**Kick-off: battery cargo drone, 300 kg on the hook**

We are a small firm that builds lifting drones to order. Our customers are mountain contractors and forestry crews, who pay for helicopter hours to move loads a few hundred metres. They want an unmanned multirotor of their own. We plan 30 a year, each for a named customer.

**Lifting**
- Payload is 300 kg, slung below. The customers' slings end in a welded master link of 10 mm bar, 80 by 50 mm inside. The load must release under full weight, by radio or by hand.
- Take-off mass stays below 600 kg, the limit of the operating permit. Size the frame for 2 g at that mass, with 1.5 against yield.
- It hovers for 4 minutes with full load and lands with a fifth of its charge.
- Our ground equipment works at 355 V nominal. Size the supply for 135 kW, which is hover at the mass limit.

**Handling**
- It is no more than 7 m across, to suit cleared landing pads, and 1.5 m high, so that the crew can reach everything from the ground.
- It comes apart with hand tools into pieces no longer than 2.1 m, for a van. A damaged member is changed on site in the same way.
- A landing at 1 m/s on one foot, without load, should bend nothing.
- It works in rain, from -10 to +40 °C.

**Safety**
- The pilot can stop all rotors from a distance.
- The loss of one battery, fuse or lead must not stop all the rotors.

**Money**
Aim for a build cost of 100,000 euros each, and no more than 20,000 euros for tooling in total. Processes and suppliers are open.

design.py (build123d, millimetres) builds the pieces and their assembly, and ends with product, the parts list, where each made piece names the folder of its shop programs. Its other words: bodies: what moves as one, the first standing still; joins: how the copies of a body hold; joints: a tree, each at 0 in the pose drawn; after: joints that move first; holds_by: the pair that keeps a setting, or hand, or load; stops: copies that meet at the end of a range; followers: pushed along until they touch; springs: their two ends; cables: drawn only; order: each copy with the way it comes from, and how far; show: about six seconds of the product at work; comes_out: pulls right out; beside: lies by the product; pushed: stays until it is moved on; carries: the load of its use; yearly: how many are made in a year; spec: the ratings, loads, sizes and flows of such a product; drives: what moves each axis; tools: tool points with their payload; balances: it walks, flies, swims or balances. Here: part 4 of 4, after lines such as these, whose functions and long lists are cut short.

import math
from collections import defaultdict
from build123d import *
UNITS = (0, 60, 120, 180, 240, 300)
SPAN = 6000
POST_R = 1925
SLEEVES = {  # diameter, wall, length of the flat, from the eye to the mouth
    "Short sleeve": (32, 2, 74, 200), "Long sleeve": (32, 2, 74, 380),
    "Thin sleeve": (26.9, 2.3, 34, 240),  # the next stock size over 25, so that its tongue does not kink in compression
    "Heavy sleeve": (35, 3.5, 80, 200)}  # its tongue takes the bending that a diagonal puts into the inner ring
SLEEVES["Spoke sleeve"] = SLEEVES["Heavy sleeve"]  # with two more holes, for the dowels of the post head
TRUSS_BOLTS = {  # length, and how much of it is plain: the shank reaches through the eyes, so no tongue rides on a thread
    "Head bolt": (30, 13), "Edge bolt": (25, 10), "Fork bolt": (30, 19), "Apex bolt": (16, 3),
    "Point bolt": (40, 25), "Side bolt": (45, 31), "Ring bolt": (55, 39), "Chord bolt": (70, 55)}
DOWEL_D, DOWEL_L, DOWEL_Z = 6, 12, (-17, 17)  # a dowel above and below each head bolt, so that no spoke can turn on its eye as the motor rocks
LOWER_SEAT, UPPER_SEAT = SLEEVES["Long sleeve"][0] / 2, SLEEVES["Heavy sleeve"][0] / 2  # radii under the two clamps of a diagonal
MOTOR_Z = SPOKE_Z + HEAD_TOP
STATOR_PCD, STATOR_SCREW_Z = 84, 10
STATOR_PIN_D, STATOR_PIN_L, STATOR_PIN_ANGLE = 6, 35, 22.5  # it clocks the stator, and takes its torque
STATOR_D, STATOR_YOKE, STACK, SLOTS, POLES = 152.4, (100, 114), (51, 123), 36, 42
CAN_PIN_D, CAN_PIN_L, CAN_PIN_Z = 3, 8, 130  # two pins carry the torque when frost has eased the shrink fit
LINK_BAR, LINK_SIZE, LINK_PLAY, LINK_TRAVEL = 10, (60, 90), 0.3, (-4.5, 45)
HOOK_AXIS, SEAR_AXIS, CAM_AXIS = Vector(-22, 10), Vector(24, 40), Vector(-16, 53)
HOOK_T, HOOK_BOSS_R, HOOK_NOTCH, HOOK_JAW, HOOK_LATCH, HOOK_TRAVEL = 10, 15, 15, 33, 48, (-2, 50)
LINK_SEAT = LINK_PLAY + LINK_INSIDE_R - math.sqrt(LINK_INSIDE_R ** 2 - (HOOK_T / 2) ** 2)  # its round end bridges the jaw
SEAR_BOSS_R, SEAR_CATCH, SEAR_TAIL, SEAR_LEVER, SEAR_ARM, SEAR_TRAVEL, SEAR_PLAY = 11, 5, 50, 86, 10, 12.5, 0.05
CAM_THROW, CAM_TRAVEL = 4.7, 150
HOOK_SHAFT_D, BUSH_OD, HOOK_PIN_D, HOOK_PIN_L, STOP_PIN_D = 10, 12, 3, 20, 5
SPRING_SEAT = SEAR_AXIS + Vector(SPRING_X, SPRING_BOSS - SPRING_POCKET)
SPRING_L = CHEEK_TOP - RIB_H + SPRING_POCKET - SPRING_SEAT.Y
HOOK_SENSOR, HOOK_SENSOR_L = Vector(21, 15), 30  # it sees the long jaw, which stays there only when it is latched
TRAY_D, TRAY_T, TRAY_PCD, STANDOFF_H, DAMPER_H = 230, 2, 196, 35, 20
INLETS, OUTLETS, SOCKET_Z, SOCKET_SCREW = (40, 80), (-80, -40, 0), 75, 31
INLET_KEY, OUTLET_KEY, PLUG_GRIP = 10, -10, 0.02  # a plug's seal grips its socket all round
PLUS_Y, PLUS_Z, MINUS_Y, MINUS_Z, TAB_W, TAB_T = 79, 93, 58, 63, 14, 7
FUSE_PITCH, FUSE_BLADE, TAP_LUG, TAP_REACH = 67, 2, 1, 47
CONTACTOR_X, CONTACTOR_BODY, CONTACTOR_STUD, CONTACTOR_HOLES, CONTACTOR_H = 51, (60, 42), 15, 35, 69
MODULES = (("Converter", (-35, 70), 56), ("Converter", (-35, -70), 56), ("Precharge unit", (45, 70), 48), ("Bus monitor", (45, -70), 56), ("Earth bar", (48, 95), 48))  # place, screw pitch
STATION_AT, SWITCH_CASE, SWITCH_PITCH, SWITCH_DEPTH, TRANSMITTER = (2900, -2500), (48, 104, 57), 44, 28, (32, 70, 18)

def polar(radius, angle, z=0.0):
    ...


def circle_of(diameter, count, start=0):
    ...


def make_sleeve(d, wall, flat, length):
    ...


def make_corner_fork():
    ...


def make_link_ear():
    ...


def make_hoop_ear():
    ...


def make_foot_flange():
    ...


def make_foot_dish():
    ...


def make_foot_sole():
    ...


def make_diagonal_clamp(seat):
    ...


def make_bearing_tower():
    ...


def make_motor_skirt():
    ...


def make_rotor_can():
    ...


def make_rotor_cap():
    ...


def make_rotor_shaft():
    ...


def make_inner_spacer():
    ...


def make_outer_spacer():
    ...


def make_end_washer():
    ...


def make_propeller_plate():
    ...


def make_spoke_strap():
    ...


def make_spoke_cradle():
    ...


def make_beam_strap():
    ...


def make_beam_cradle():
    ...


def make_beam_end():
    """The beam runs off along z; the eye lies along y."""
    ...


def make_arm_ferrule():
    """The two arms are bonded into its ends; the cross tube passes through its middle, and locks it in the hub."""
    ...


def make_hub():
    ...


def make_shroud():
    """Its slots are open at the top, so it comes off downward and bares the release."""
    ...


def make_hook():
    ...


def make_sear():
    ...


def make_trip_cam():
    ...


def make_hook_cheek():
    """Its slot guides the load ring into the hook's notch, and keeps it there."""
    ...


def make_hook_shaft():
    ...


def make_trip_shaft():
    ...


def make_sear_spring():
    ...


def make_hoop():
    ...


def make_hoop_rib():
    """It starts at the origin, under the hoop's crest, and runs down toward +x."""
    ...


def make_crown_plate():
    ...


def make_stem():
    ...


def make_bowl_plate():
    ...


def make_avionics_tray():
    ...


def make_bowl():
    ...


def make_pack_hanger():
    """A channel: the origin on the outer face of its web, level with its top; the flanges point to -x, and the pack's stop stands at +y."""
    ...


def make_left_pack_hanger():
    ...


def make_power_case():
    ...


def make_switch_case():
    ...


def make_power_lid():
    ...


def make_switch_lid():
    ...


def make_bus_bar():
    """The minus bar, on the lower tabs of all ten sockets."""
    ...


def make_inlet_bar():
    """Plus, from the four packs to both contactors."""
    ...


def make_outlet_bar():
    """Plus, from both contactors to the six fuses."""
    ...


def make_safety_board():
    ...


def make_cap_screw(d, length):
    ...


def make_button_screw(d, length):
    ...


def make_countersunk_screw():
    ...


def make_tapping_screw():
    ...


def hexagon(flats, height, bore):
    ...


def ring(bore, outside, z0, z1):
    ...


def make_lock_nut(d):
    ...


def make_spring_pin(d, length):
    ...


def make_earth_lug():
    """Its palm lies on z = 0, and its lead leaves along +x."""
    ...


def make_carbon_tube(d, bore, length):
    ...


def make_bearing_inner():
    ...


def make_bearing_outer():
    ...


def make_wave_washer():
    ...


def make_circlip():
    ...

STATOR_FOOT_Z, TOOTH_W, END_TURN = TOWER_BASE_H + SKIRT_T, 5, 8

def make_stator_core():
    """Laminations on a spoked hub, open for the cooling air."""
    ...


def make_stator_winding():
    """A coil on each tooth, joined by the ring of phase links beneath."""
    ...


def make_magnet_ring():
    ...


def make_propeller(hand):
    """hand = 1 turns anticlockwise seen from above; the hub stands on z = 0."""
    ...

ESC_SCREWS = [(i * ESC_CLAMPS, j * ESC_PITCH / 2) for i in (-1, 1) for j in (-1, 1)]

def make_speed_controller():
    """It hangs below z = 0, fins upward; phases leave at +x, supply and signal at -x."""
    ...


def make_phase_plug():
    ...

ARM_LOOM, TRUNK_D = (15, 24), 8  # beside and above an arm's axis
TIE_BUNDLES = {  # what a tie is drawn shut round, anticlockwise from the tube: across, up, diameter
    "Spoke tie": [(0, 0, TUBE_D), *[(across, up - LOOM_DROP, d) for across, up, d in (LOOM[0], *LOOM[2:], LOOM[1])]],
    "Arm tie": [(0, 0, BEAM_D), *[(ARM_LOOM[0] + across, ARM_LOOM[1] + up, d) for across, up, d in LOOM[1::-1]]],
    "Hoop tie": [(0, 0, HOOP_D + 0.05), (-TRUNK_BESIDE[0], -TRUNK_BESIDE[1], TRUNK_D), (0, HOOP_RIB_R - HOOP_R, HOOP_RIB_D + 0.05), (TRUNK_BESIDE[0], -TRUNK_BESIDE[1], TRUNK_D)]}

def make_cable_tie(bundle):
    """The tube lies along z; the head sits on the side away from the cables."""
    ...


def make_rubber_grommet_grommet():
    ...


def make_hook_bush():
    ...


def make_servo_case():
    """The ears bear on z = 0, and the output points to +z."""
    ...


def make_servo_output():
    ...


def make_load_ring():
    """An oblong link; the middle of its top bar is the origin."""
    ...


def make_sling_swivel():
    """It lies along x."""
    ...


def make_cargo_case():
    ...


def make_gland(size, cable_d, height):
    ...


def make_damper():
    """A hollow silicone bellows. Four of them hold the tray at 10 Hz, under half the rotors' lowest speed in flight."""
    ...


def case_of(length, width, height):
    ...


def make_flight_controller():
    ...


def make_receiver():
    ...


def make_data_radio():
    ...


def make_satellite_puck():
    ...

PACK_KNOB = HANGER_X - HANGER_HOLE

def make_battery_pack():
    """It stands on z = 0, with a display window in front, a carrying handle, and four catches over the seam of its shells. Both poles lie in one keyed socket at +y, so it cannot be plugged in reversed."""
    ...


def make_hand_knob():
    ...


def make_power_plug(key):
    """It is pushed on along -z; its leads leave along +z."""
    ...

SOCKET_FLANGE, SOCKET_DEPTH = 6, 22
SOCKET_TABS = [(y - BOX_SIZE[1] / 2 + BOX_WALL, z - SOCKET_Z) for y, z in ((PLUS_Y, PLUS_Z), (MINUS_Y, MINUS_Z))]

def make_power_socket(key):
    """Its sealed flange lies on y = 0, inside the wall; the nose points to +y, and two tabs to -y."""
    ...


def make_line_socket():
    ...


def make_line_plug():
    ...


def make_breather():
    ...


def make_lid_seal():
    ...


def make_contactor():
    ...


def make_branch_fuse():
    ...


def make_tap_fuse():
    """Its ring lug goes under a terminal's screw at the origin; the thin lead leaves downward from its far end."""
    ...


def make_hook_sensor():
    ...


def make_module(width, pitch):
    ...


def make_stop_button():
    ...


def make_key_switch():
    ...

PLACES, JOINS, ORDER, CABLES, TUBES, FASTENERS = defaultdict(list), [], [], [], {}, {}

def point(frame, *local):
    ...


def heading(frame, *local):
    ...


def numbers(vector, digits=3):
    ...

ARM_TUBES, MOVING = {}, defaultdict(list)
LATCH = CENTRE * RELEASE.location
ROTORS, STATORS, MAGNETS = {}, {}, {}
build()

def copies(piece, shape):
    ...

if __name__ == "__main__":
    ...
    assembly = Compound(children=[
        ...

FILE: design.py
        *copies("Heavy sleeve", make_sleeve(*SLEEVES["Heavy sleeve"])),  # Heavy sleeve
        *copies("Spoke tube", make_carbon_tube(*TUBES["Spoke tube"])),  # Spoke tube
        *copies("Short sleeve", make_sleeve(*SLEEVES["Short sleeve"])),  # Short sleeve
        *copies("Cross spoke tube", make_carbon_tube(*TUBES["Cross spoke tube"])),  # Cross spoke tube
        *copies("Long sleeve", make_sleeve(*SLEEVES["Long sleeve"])),  # Long sleeve
        *copies("Side tube", make_carbon_tube(*TUBES["Side tube"])),  # Side tube
        *copies("Thin sleeve", make_sleeve(*SLEEVES["Thin sleeve"])),  # Thin sleeve
        *copies("Edge tube", make_carbon_tube(*TUBES["Edge tube"])),  # Edge tube
        *copies("Corner fork", make_corner_fork()),  # Corner fork
        *copies("Link ear", make_link_ear()),  # Link ear
        *copies("Inner edge tube", make_carbon_tube(*TUBES["Inner edge tube"])),  # Inner edge tube
        *copies("Lower ring clamp", make_diagonal_clamp(LOWER_SEAT)),  # Lower ring clamp
        *copies("Lower ring tube", make_carbon_tube(*TUBES["Lower ring tube"])),  # Lower ring tube
        *copies("Inner ring clamp", make_diagonal_clamp(UPPER_SEAT)),  # Inner ring clamp
        *copies("Inner ring tube", make_carbon_tube(*TUBES["Inner ring tube"])),  # Inner ring tube
        *copies("Diagonal tube", make_carbon_tube(*TUBES["Diagonal tube"])),  # Diagonal tube
        *copies("Chord tube", make_carbon_tube(*TUBES["Chord tube"])),  # Chord tube
        *copies("Beam end", make_beam_end()),  # Beam end
        *copies("Beam cradle", make_beam_cradle()),  # Beam cradle
        *copies("Beam strap", make_beam_strap()),  # Beam strap
        *copies("Hook", make_hook()),  # Hook
        *copies("Load ring", make_load_ring()),  # Load ring
        *copies("Hook cheek", make_hook_cheek()),  # Hook cheek
        *copies("Hook bush", make_hook_bush()),  # Hook bush
        *copies("Hook shaft", make_hook_shaft()),  # Hook shaft
        *copies("Hook pin", make_spring_pin(HOOK_PIN_D, HOOK_PIN_L)),  # Hook pin
        *copies("Sear", make_sear()),  # Sear
        *copies("Trip cam", make_trip_cam()),  # Trip cam
        *copies("Trip shaft", make_trip_shaft()),  # Trip shaft
        *copies("Stop pin", make_spring_pin(STOP_PIN_D, 28)),  # Stop pin
        *copies("Hook sensor", make_hook_sensor()),  # Hook sensor
        *copies("Sensor nut", hexagon(13, 4, 8)),  # Sensor nut
        *copies("Sear spring", make_sear_spring()),  # Sear spring
        *copies("Hub", make_hub()),  # Hub
        *copies("Shroud", make_shroud()),  # Shroud
        *copies("Servo case", make_servo_case()),  # Servo case
        *copies("Servo output", make_servo_output()),  # Servo output
        *copies("Cross tube", make_carbon_tube(*TUBES["Cross tube"])),  # Cross tube
        *copies("Arm ferrule", make_arm_ferrule()),  # Arm ferrule
        *copies("Arm tube", make_carbon_tube(*TUBES["Arm tube"])),  # Arm tube
        *copies("Hoop ear", make_hoop_ear()),  # Hoop ear
        *copies("Power case", make_power_case()),  # Power case
        *copies("Insert", ring(4, 5, -8, 0)),  # Insert
        *copies("Line socket", make_line_socket()),  # Line socket
        *copies("Breather", make_breather()),  # Breather
        *copies("Pack socket", make_power_socket(INLET_KEY)),  # Pack socket
        *copies("Rotor socket", make_power_socket(OUTLET_KEY)),  # Rotor socket
        *copies("Contactor", make_contactor()),  # Contactor
        *copies("Safety board", make_safety_board()),  # Safety board
        *copies("Tapping screw", make_tapping_screw()),  # Tapping screw
        *copies("Converter", make_module(40, MODULES[0][2])),  # Converter
        *copies("Precharge unit", make_module(24, MODULES[2][2])),  # Precharge unit
        *copies("Bus monitor", make_module(40, MODULES[3][2])),  # Bus monitor
        *copies("Earth bar", make_module(14, MODULES[4][2])),  # Earth bar
        *copies("Earth lug", make_earth_lug()),  # Earth lug
        *copies("Stop transmitter", case_of(*TRANSMITTER)),  # Stop transmitter
        *copies("Switch case", make_switch_case()),  # Switch case
        *copies("Switch lid", make_switch_lid()),  # Switch lid
        *copies("Stop button", make_stop_button()),  # Stop button
        *copies("Switch nut", hexagon(19, 2.5, 16)),  # Switch nut
        *copies("Arming key", make_key_switch()),  # Arming key
        *copies("Small gland nut", hexagon(17, 5, 12)),  # Small gland nut
        *copies("Bus bar", make_bus_bar()),  # Bus bar
        *copies("Inlet bar", make_inlet_bar()),  # Inlet bar
        *copies("Outlet bar", make_outlet_bar()),  # Outlet bar
        *copies("Stud washer", ring(8.4, 16, 0, FUSE_BLADE)),  # Stud washer
        *copies("Branch fuse", make_branch_fuse()),  # Branch fuse
        *copies("Tap fuse", make_tap_fuse()),  # Tap fuse
        *copies("Lid seal", make_lid_seal()),  # Lid seal
        *copies("Bonded seal", ring(6.7, 11, 0, 1)),  # Bonded seal
        *copies("Power lid", make_power_lid()),  # Power lid
        *copies("Gland", make_gland(16, TRUNK_D, 23)),  # Gland
        *copies("Gland nut", hexagon(22, 5, 16)),  # Gland nut
        *copies("Line plug", make_line_plug()),  # Line plug
        *copies("Pack plug", make_power_plug(INLET_KEY)),  # Pack plug
        *copies("Rotor plug", make_power_plug(OUTLET_KEY)),  # Rotor plug
        *copies("Pack hanger", make_pack_hanger()),  # Pack hanger
        *copies("Left pack hanger", make_left_pack_hanger()),  # Left pack hanger
        *copies("Battery pack", make_battery_pack()),  # Battery pack
        *copies("Hand knob", make_hand_knob()),  # Hand knob
        *copies("Avionics tray", make_avionics_tray()),  # Avionics tray
        *copies("Flight controller", make_flight_controller()),  # Flight controller
        *copies("Receiver", make_receiver()),  # Receiver
        *copies("Cut-off receiver", make_receiver()),  # Cut-off receiver
        *copies("Data radio", make_data_radio()),  # Data radio
        *copies("Crown plate", make_crown_plate()),  # Crown plate
        *copies("Hoop", make_hoop()),  # Hoop
        *copies("Hoop rib", make_hoop_rib()),  # Hoop rib
        *copies("Stem", make_stem()),  # Stem
        *copies("Bowl plate", make_bowl_plate()),  # Bowl plate
        *copies("End washer", make_end_washer()),  # End washer
        *copies("Satellite puck", make_satellite_puck()),  # Satellite puck
        *copies("Standoff", hexagon(7, STANDOFF_H, 4)),  # Standoff
        *copies("Damper", make_damper()),  # Damper
        *copies("Bowl", make_bowl()),  # Bowl
        *copies("Foot flange", make_foot_flange()),  # Foot flange
        *copies("Foot dish", make_foot_dish()),  # Foot dish
        *copies("Foot screw", make_countersunk_screw()),  # Foot screw
        *copies("Rotor cap", make_rotor_cap()),  # Rotor cap
        *copies("Rotor shaft", make_rotor_shaft()),  # Rotor shaft
        *copies("Rotor can", make_rotor_can()),  # Rotor can
        *copies("Can pin", make_spring_pin(CAN_PIN_D, CAN_PIN_L)),  # Can pin
        *copies("Magnet ring", make_magnet_ring()),  # Magnet ring
        *copies("Bearing tower", make_bearing_tower()),  # Bearing tower
        *copies("Bearing outer ring", make_bearing_outer()),  # Bearing outer ring
        *copies("Bearing inner ring", make_bearing_inner()),  # Bearing inner ring
        *copies("Outer spacer", make_outer_spacer()),  # Outer spacer
        *copies("Inner spacer", make_inner_spacer()),  # Inner spacer
        *copies("Wave washer", make_wave_washer()),  # Wave washer
        *copies("Circlip", make_circlip()),  # Circlip
        *copies("Stator pin", make_spring_pin(STATOR_PIN_D, STATOR_PIN_L)),  # Stator pin
        *copies("Motor skirt", make_motor_skirt()),  # Motor skirt
        *copies("Grommet", make_rubber_grommet_grommet()),  # Grommet
        *copies("Stator core", make_stator_core()),  # Stator core
        *copies("Stator winding", make_stator_winding()),  # Stator winding
        *copies("Spoke cradle", make_spoke_cradle()),  # Spoke cradle
        *copies("Spoke strap", make_spoke_strap()),  # Spoke strap
        *copies("Speed controller", make_speed_controller()),  # Speed controller
        *copies("Arm tie", make_cable_tie(TIE_BUNDLES["Arm tie"])),  # Arm tie
        *copies("Spoke tie", make_cable_tie(TIE_BUNDLES["Spoke tie"])),  # Spoke tie
        *copies("Phase plug", make_phase_plug()),  # Phase plug
        *copies("Foot sole", make_foot_sole()),  # Foot sole
        *copies("Hoop tie", make_cable_tie(TIE_BUNDLES["Hoop tie"])),  # Hoop tie
        *copies("Propeller clockwise", make_propeller(-1)),  # Propeller clockwise
        *copies("Propeller plate", make_propeller_plate()),  # Propeller plate
        *copies("Propeller anticlockwise", make_propeller(1)),  # Propeller anticlockwise
        *copies("Cargo case", make_cargo_case()),  # Cargo case
        *copies("Sling swivel", make_sling_swivel()),  # Sling swivel
        *copies("Head bolt", make_cap_screw(8, TRUSS_BOLTS["Head bolt"][0])),  # Head bolt
        *copies("Edge bolt", make_cap_screw(8, TRUSS_BOLTS["Edge bolt"][0])),  # Edge bolt
        *copies("Fork bolt", make_cap_screw(8, TRUSS_BOLTS["Fork bolt"][0])),  # Fork bolt
        *copies("Apex bolt", make_cap_screw(8, TRUSS_BOLTS["Apex bolt"][0])),  # Apex bolt
        *copies("Point bolt", make_cap_screw(8, TRUSS_BOLTS["Point bolt"][0])),  # Point bolt
        *copies("Side bolt", make_cap_screw(8, TRUSS_BOLTS["Side bolt"][0])),  # Side bolt
        *copies("Ring bolt", make_cap_screw(8, TRUSS_BOLTS["Ring bolt"][0])),  # Ring bolt
        *copies("Chord bolt", make_cap_screw(8, TRUSS_BOLTS["Chord bolt"][0])),  # Chord bolt
        *copies("Button screw M4x8", make_button_screw(4, 8)),  # Button screw M4x8
        *copies("Button screw M4x10", make_button_screw(4, 10)),  # Button screw M4x10
        *copies("Button screw M4x12", make_button_screw(4, 12)),  # Button screw M4x12
        *copies("Button screw M5x10", make_button_screw(5, 10)),  # Button screw M5x10
        *copies("Button screw M5x12", make_button_screw(5, 12)),  # Button screw M5x12
        *copies("Button screw M8x40", make_button_screw(8, 40)),  # Button screw M8x40
        *copies("Lock nut M4", make_lock_nut(4)),  # Lock nut M4
        *copies("Lock nut M5", make_lock_nut(5)),  # Lock nut M5
        *copies("Lock nut M6", make_lock_nut(6)),  # Lock nut M6
        *copies("Lock nut M8", make_lock_nut(8)),  # Lock nut M8
        *copies("Screw M4x6", make_cap_screw(4, 6)),  # Screw M4x6
        *copies("Screw M4x8", make_cap_screw(4, 8)),  # Screw M4x8
        *copies("Screw M5x16", make_cap_screw(5, 16)),  # Screw M5x16
        *copies("Screw M5x25", make_cap_screw(5, 25)),  # Screw M5x25
        *copies("Screw M5x30", make_cap_screw(5, 30)),  # Screw M5x30
        *copies("Screw M6x12", make_cap_screw(6, 12)),  # Screw M6x12
        *copies("Screw M6x16", make_cap_screw(6, 16)),  # Screw M6x16
        *copies("Screw M6x20", make_cap_screw(6, 20)),  # Screw M6x20
        *copies("Screw M8x20", make_cap_screw(8, 20)),  # Screw M8x20
        *copies("Screw M8x25", make_cap_screw(8, 25)),  # Screw M8x25
        *copies("Screw M8x30", make_cap_screw(8, 30)),  # Screw M8x30
        *copies("Screw M8x40", make_cap_screw(8, 40)),  # Screw M8x40
        *copies("Screw M8x50", make_cap_screw(8, 50)),  # Screw M8x50
        *copies("Screw M10x25", make_cap_screw(10, 25)),  # Screw M10x25
    ])

ANODISED, GLOSS, CARBON, PLASTIC = "black anodised", "#0c0c0e paint", "#1d1d1f plastic", "black plastic"
AL6061, AL7075, AL5052, STEEL, S355 = "aluminium 6061-T6", "aluminium 7075-T6", "aluminium 5052-H32", "alloy steel 42CrMo4", "structural steel S355"


def made(name, material, finish=ANODISED, *threads):
    entry = {"folder": name.lower().replace(" ", "_"), "material": material, "finish": finish}
    return {name: {**entry, "threads": list(threads)} if threads else entry}


def bought(name, what, material, finish, grams, *threads, **words):
    return {name: {"bought": what, "material": material, "finish": finish, "grams": grams, **({"threads": list(threads)} if threads else {}), **words}}


def thread(d, pitch, start, end, male=False):
    return {"male": male, "d": d, "pitch": pitch, "from": list(start), "to": list(end)}


MOTOR_KIT = "frameless outer-rotor motor kit 152 x 72, 36 slots, 42 poles, 400 V, 70 N m, 120 N m for 30 s"
BEARING = "ball bearing 6205-2RS C3, 25 x 52 x 15"
SERVO = "waterproof servo, standard size, 12 V, 5 N m, with bar horn"
TIE = "cable tie 4.8 x 200, nylon, 220 N"
POWER_PLUG = "two-pole 500 V 125 A (200 A for 30 s) with a leading earth contact and signal pins, sealed, latching"
SOCKET_THREADS = [*[thread(6, 1, (0, y, z), (0, y, z - TAB_T)) for y, z in SOCKET_TABS], *[thread(4, 0.7, (0, 0, z), (0, -SOCKET_FLANGE, z)) for z in (-SOCKET_SCREW, SOCKET_SCREW)]]
PIECES = {
    **made("Short sleeve", AL6061, GLOSS), **made("Long sleeve", AL6061, GLOSS), **made("Thin sleeve", AL6061, GLOSS),
    **made("Heavy sleeve", AL6061, GLOSS), **made("Spoke sleeve", AL6061, GLOSS), **made("Hoop", AL6061, GLOSS), **made("Hoop rib", AL6061, GLOSS),
    **made("Corner fork", AL7075), **made("Link ear", S355, GLOSS), **made("Hoop ear", AL5052), **made("Post head", AL7075), **made("Apex node", AL7075),
    **made("Leg", AL7075), **made("Post", STEEL, GLOSS), **made("Post collar", AL6061), **made("Post cap", STEEL, GLOSS),
    **made("Lower ring clamp", AL7075), **made("Inner ring clamp", AL7075),
    **made("Foot flange", AL7075), **made("Foot dish", AL5052), **made("Foot sole", "rubber EPDM", "black rubber"),
    **made("Bearing tower", AL7075), **made("Motor skirt", AL5052), **made("Rotor can", "mild steel S235", GLOSS), **made("Rotor cap", AL7075),
    **made("Rotor shaft", STEEL, "blackened steel"), **made("Inner spacer", "stainless steel 303", "stainless steel"), **made("Outer spacer", AL6061),
    **made("End washer", "stainless steel 303", "stainless steel"), **made("Propeller plate", AL7075),
    **made("Spoke strap", AL7075), **made("Spoke cradle", AL6061), **made("Beam strap", AL7075), **made("Beam cradle", AL7075),
    **made("Beam end", AL7075), **made("Arm ferrule", AL7075), **made("Hub", AL7075), **made("Shroud", AL6061), **made("Hook cheek", AL7075),
    **made("Hook", STEEL, "zinc steel"), **made("Sear", STEEL, "zinc steel"), **made("Trip cam", STEEL, "zinc steel"), **made("Hook shaft", STEEL, "zinc steel"), **made("Trip shaft", STEEL, "zinc steel"),
    **made("Sear spring", "stainless steel 304", "stainless steel"),
    **made("Crown plate", AL6061), **made("Stem", AL6061), **made("Bowl plate", "phenolic laminate", "#38393b plastic"), **made("Avionics tray", AL5052), **made("Bowl", "PC", "clear"),
    **made("Pack hanger", AL5052), **made("Left pack hanger", AL5052), **made("Power case", "ASA", "black paint"), **made("Power lid", AL5052), **made("Switch case", "ASA", "black paint"), **made("Switch lid", AL5052),
    **made("Bus bar", "copper", "tin"), **made("Inlet bar", "copper", "tin"), **made("Outlet bar", "copper", "tin"), **made("Safety board", "FR4", "green plastic"),
    **{name: {"bought": standard, "finish": "blackened steel" if "Screw" in name.title() else "stainless steel"} for name, standard in FASTENERS.items()},
    "Foot screw": {"bought": "ISO10642 M4x10"}, "Tapping screw": {"bought": "TAPPING 2.9x9.5"}, "Insert": {"bought": "INSERT M4x8"},
    "Spoke dowel": {"bought": f"ISO2338 {DOWEL_D}x{DOWEL_L}", "finish": "stainless steel"},
    **{name: bought(name, f"socket head airframe bolt M8 x {length}, 10.9, with a close-tolerance plain shank {plain} long", "steel", "blackened steel", round(7 + 0.36 * length),
                    thread(8, 1.25, (0, 0, -plain), (0, 0, -length), True))[name] for name, (length, plain) in TRUSS_BOLTS.items()},
    **bought("Bearing inner ring", BEARING, "bearing steel", "steel", 45), **bought("Bearing outer ring", BEARING, "bearing steel", "steel", 83),
    **bought("Wave washer", "wave spring washer for bearing 6205, 51.6 x 43.5 x 0.6, 100 N", "spring steel", "blackened spring steel", 2.9, flexible=True),
    **{name: {"bought": f"roll-wrapped carbon fibre tube {round(d)} x {bore}, ground, 130 GPa, 700 MPa, {round(length)} long", "material": "carbon fibre", "finish": CARBON,
              "grams": round(math.pi / 4 * (d * d - bore * bore) * length * 0.00155)} for name, (d, bore, length) in TUBES.items()},
    **bought("Apex pin", "spring pin ISO 8752 6 x 40", "stainless spring steel", "stainless steel", 5),
    **bought("Stator pin", "spring pin ISO 8752 6 x 35", "stainless spring steel", "stainless steel", 4.9),
    **bought("Can pin", "spring pin ISO 8752 3 x 8", "spring steel", "blackened spring steel", 0.3),
    **bought("Hook pin", "spring pin ISO 8752 3 x 20", "stainless spring steel", "stainless steel", 0.7),
    **bought("Stop pin", "spring pin ISO 8752 5 x 28", "stainless spring steel", "stainless steel", 2.8),
    **bought("Circlip", "bore circlip DIN 472 52 x 2, groove 55 x 2.15", "spring steel", "blackened spring steel", 8.8, flexible=True),
    **bought("Stator core", MOTOR_KIT, "electrical steel", "#2f6b4f paint", 2760, *[thread(5, 0.8, (x, y, STATOR_FOOT_Z), (x, y, STATOR_FOOT_Z + 12)) for x, y in circle_of(STATOR_PCD, 4)]),
    **bought("Stator winding", MOTOR_KIT, "copper", "copper", 1200),
    **bought("Magnet ring", MOTOR_KIT, "neodymium", "nickel", 860),
    **bought("Propeller clockwise", "carbon propeller 62 x 24 inch, clockwise", "carbon fibre", CARBON, 900),
    **bought("Propeller anticlockwise", "carbon propeller 62 x 24 inch, anticlockwise", "carbon fibre", CARBON, 900),
    **bought("Speed controller", "brushless speed controller 450 V 150 A, potted, opto-isolated input, with a bonding lead on each end of its case", "aluminium", "#2a2b2e paint", 1100, *[thread(5, 0.8, (x, y, 0), (x, y, -15)) for x, y in ESC_SCREWS]),
    **bought("Phase plug", "inline bullet connector 8 mm, 150 A, insulated", "pa6", PLASTIC, 14),
    **{name: bought(name, TIE, "pa6", PLASTIC, 1.2, flexible=True)[name] for name in TIE_BUNDLES},
    **bought("Grommet", "rubber grommet for a 12 mm hole, 12 x 8, 1.5 mm panel", "rubber", "black rubber", 0.91, flexible=True),
    **bought("Hook bush", "flanged plain bush ISO 3547, 10 x 12 x 9, flange 18, steel-backed and dry-running", "steel", "zinc steel", 3.5),
    **bought("Hook sensor", "inductive proximity switch M8 x 1, 30 long, range 2 mm, 12 V, NPN", "stainless steel", "stainless steel", 9, thread(8, 1, (0, 0, 0), (0, 0, HOOK_SENSOR_L - 4), True)),
    **bought("Sensor nut", "hex lock nut M8x1, 13 across flats, 4 high", "stainless steel", "stainless steel", 3, thread(8, 1, (0, 0, 0), (0, 0, 4))),
    **bought("Servo case", SERVO, "aluminium", ANODISED, 78), **bought("Servo output", SERVO, "steel", "steel", 4),
    **bought("Load ring", "welded master link 10 x 80 x 50, grade 100, 1400 kg", "alloy steel", "zinc steel", 150),
    **bought("Sling swivel", "ball-bearing lifting swivel, eye and eye, 1100 kg, turns under load", "alloy steel", "zinc steel", 380),
    **bought("Cargo case", "transport case 740 x 215 x 590, film-wrapped", "PP", "#414447 plastic", 6000, prop=True),

    **bought("Gland", "nylon gland M16 x 1.5 with long thread, for 8 mm cable", "pa6", PLASTIC, 6.4, thread(16, 1.5, (0, 0, 0), (0, 0, -10), True)),
    **bought("Gland nut", "gland locknut M16 x 1.5, nylon", "pa6", PLASTIC, 1.3, thread(16, 1.5, (0, 0, 0), (0, 0, 5))),
    **bought("Small gland nut", "gland locknut M12 x 1.5, nylon", "pa6", PLASTIC, 0.8, thread(12, 1.5, (0, 0, 0), (0, 0, 5))),
    **bought("Standoff", "brass spacer M4 x 35, hexagonal, tapped through", "brass", "nickel", 9, thread(4, 0.7, (0, 0, 0), (0, 0, STANDOFF_H))),
    **bought("Damper", "hollow bellows mount 18 x 20 M4, 0.5 N/mm, stud 10 mm and tapped hole", "silicone", "black rubber", 4.5, thread(4, 0.7, (0, 0, 0), (0, 0, -10), True), thread(4, 0.7, (0, 0, DAMPER_H), (0, 0, DAMPER_H - 5))),
    **bought("Flight controller", "two flight controllers, each with triple inertial unit and barometer, on one carrier with change-over and two supply inputs, 12 V 8 W", "aluminium", "#26272a plastic", 130),
    **bought("Receiver", "radio control receiver 2.4 GHz, 5 V", "ABS", PLASTIC, 15), **bought("Cut-off receiver", "flight termination receiver 920 MHz with latching relay 2 A and coded stop output, 12 V", "ABS", PLASTIC, 18),
    **bought("Data radio", "wireless LAN telemetry radio, 12 V 3 W", "aluminium", ANODISED, 55), **bought("Satellite puck", "satellite receiver with compass, 5 V", "ABS", PLASTIC, 48),
    **bought("Battery pack", "lithium-polymer pack 96S 7.5 Ah, 355 V, 25 C peak, for parallel use, with protection, thermistors, 500 V fuse and CAN", "PC-ABS", "#1e201f plastic", 14000, *[thread(8, 1.25, (x, 0, 0), (x, 0, 16)) for x in (-PACK_KNOB, PACK_KNOB)]),
    **bought("Hand knob", "lobed hand knob 32 with stud M8 x 16 and locking patch", "pa6", PLASTIC, 26, thread(8, 1.25, (0, 0, 0), (0, 0, -16), True)),
    **bought("Pack plug", f"{POWER_PLUG} plug, key A", "pa6", PLASTIC, 75), **bought("Rotor plug", f"{POWER_PLUG} plug, key B", "pa6", PLASTIC, 75),
    **bought("Pack socket", f"{POWER_PLUG} panel socket, key A", "pa6", PLASTIC, 110, *SOCKET_THREADS), **bought("Rotor socket", f"{POWER_PLUG} panel socket, key B", "pa6", PLASTIC, 110, *SOCKET_THREADS),
    **bought("Line socket", "sealed round panel socket M16 x 1, coded, up to 19 pins, 5 A", "brass", "nickel", 18, thread(16, 1, (0, 0, 0), (0, 0, -12), True)),
    **bought("Line plug", "sealed round push-pull plug, coded, up to 19 pins, 5 A", "pa6", PLASTIC, 16),
    **bought("Breather", "membrane vent plug M12 x 1.5, IP67", "pa6", PLASTIC, 3, thread(12, 1.5, (0, 0, 0), (0, 0, -10), True)),
    **bought("Lid seal", "O-ring 252 x 3, EPDM 50 Shore A", "rubber EPDM", "black rubber", 7),
    **bought("Bonded seal", "bonded seal M6, 6.7 x 11 x 1", "steel", "zinc steel", 0.4),
    **bought("Contactor", "sealed contactor 750 V 300 A (700 A for 1 min) with auxiliary contact, plain coil 12 V 6 W without economiser", "pa6", PLASTIC, 370,
             *[thread(8, 1.25, (x, 0, CONTACTOR_H), (x, 0, CONTACTOR_H + 17), True) for x in (-CONTACTOR_STUD, CONTACTOR_STUD)]),
    **bought("Stud washer", "copper washer 8.4 x 16 x 2", "copper", "tin", 2.6),
    **bought("Branch fuse", "bolted fuse 500 V DC 125 A, 20 round, holes 67 apart", "ceramic", "white", 55),
    **bought("Tap fuse", "fuse holder with ring lug M6, and fuse 6.3 x 32, 500 V DC 2 A", "pa6", PLASTIC, 12),
    **bought("Converter", "isolated converter 400 V to 12 V, 75 W, current-limited", "aluminium", "aluminium", 110),
    **bought("Bus monitor", "insulation and voltage monitor 500 V, two channels, CAN, 12 V", "pa6", "grey plastic", 70),
    **bought("Earth bar", "earth terminal bar, 14 ways for 4 mm2, in an insulating holder", "pa6", "green plastic", 35),
    **bought("Earth lug", "bare ring terminal 4 mm2, M5", "copper, tinned", "tin", 1.5),
    **bought("Stop transmitter", "flight termination transmitter 920 MHz, inputs for key and stop button, with its own aerial and primary battery", "ABS", PLASTIC, 45),
    **bought("Precharge unit", "precharge relay with resistor, 450 V, coil 12 V", "pa6", "grey plastic", 60),
    **bought("Stop button", "mushroom stop switch for a 16 mm hole, latching, 1 NC, 5 A", "pa6", "red plastic", 16, thread(16, 1, (0, 0, 0), (0, 0, -10), True)),
    **bought("Arming key", "key switch 16 mm, 2 positions, 1 NO, 5 A", "zinc alloy", "chrome", 30, thread(16, 1, (0, 0, 0), (0, 0, -10), True)),
    **bought("Switch nut", "hex lock nut M16x1, 19 across flats, 2.5 high", "brass", "nickel", 2.4, thread(16, 1, (0, 0, 0), (0, 0, 2.5))),
}

ROTOR_NAMES = [f"rotor {k + 1}" for k in range(len(UNITS))]
LOAD_AT = numbers(point(LATCH, 0, -LINK_BAR / 2, 0))


def latch_hinge(name, axis, way, travel, **words):
    return {"name": name, "type": "hinge", "on": "frame", "moves": name, "at": numbers(point(LATCH, axis)), "axis": numbers(heading(LATCH, 0, 0, way), 6), "range": list(travel), **words}


def turns(count):
    return {name: 360 * count for name in ROTOR_NAMES}


product = {
    "name": "Six-rotor space-truss cargo drone, 300 kg payload",
    "yearly": 30,
    "pieces": PIECES,
    "bodies": {"frame": ["Leg-1"], **{name: ROTORS[k][1] for k, name in enumerate(ROTOR_NAMES)}, **MOVING},  # the units unbolt and fold for transport; in use they are one rigid frame
    "joins": JOINS,
    "joints": [*[{"name": name, "type": "hinge", "on": "frame", "moves": name, "at": numbers(polar(POST_R, UNITS[k], MOTOR_Z + sum(STACK) / 2)), "axis": [0, 0, 1 if k % 2 else -1]} for k, name in enumerate(ROTOR_NAMES)],
               latch_hinge("trip", CAM_AXIS, 1, (0, CAM_TRAVEL)),
               latch_hinge("sear", SEAR_AXIS, 1, (0, SEAR_TRAVEL)),
               latch_hinge("hook", HOOK_AXIS, -1, HOOK_TRAVEL, holds_by=["Hook-1", "Sear-1"]),
               {"name": "ring", "type": "slide", "on": "frame", "moves": "ring", "at": numbers(point(LATCH, 0, LINK_SEAT, 0)), "axis": [0, 0, -1], "range": list(LINK_TRAVEL), "after": {"trip": CAM_TRAVEL}, "holds_by": "load", "comes_out": True}],
    "followers": [{"joint": "sear", "between": ["Sear-1", "Trip cam-1"], "toward": -1}, {"joint": "hook", "between": ["Hook-1", "Load ring-1"], "pushed": True}],
    "stops": [{"joint": "hook", "at": HOOK_TRAVEL[1], "between": ["Hook-1", "Stop pin-2"]}],
    "springs": [{"copy": "Sear spring-1", "from": ["sear", numbers(point(LATCH, SPRING_SEAT))], "to": ["frame", numbers(point(LATCH, SPRING_SEAT + Vector(0, SPRING_L)))]}],
    # 68 N m at 2220 rpm gives 845 N, which hovers the aircraft with 300 kg; 120 N m at 2940 rpm gives 1470 N.
    # With 300 kg on the hook the sear bears 1400 N; drawing it takes 1.5 N m at the servo, or 95 N on the hand lever.
    "drives": [*[{"joint": name, "by": [STATORS[k], MAGNETS[k]], "rated": 70, "peak": 120, "speed": 17640} for k, name in enumerate(ROTOR_NAMES)],
               {"joint": "trip", "by": ["Servo case-1", "Servo output-1"], "rated": 1.6, "peak": 5, "speed": 300}],
    "tools": [{"on": "Hook-1", "at": LOAD_AT, "payload_kg": 300}],
    "balances": True,  # it flies, and stands on its six feet without power
    "beside": ["Switch case-1"],
    "carries": [{"on": ["Hook-1"], "newtons": 2943}],
    "cables": CABLES,
    "order": ORDER,
    "show": [{"move": turns(1), "seconds": 1.5},
             {"move": turns(3), "seconds": 1.5, "steady": True},
             {"move": {**turns(4), "trip": CAM_TRAVEL}, "seconds": 0.75, "steady": True},
             {"move": {**turns(5), "ring": LINK_TRAVEL[1]}, "seconds": 0.75, "steady": True},
             {"move": {**turns(6), "ring": LINK_TRAVEL[0]}, "seconds": 0.75, "steady": True},
             {"move": {**turns(7), "trip": 0}, "seconds": 0.75, "steady": True},
             {"move": {**turns(8), "ring": 0}, "seconds": 1}],
    "spec": {"size": [SPAN, None, None], "grams": 150000 + 4 * 14000, "volts": 355, "watts": 135000},
}
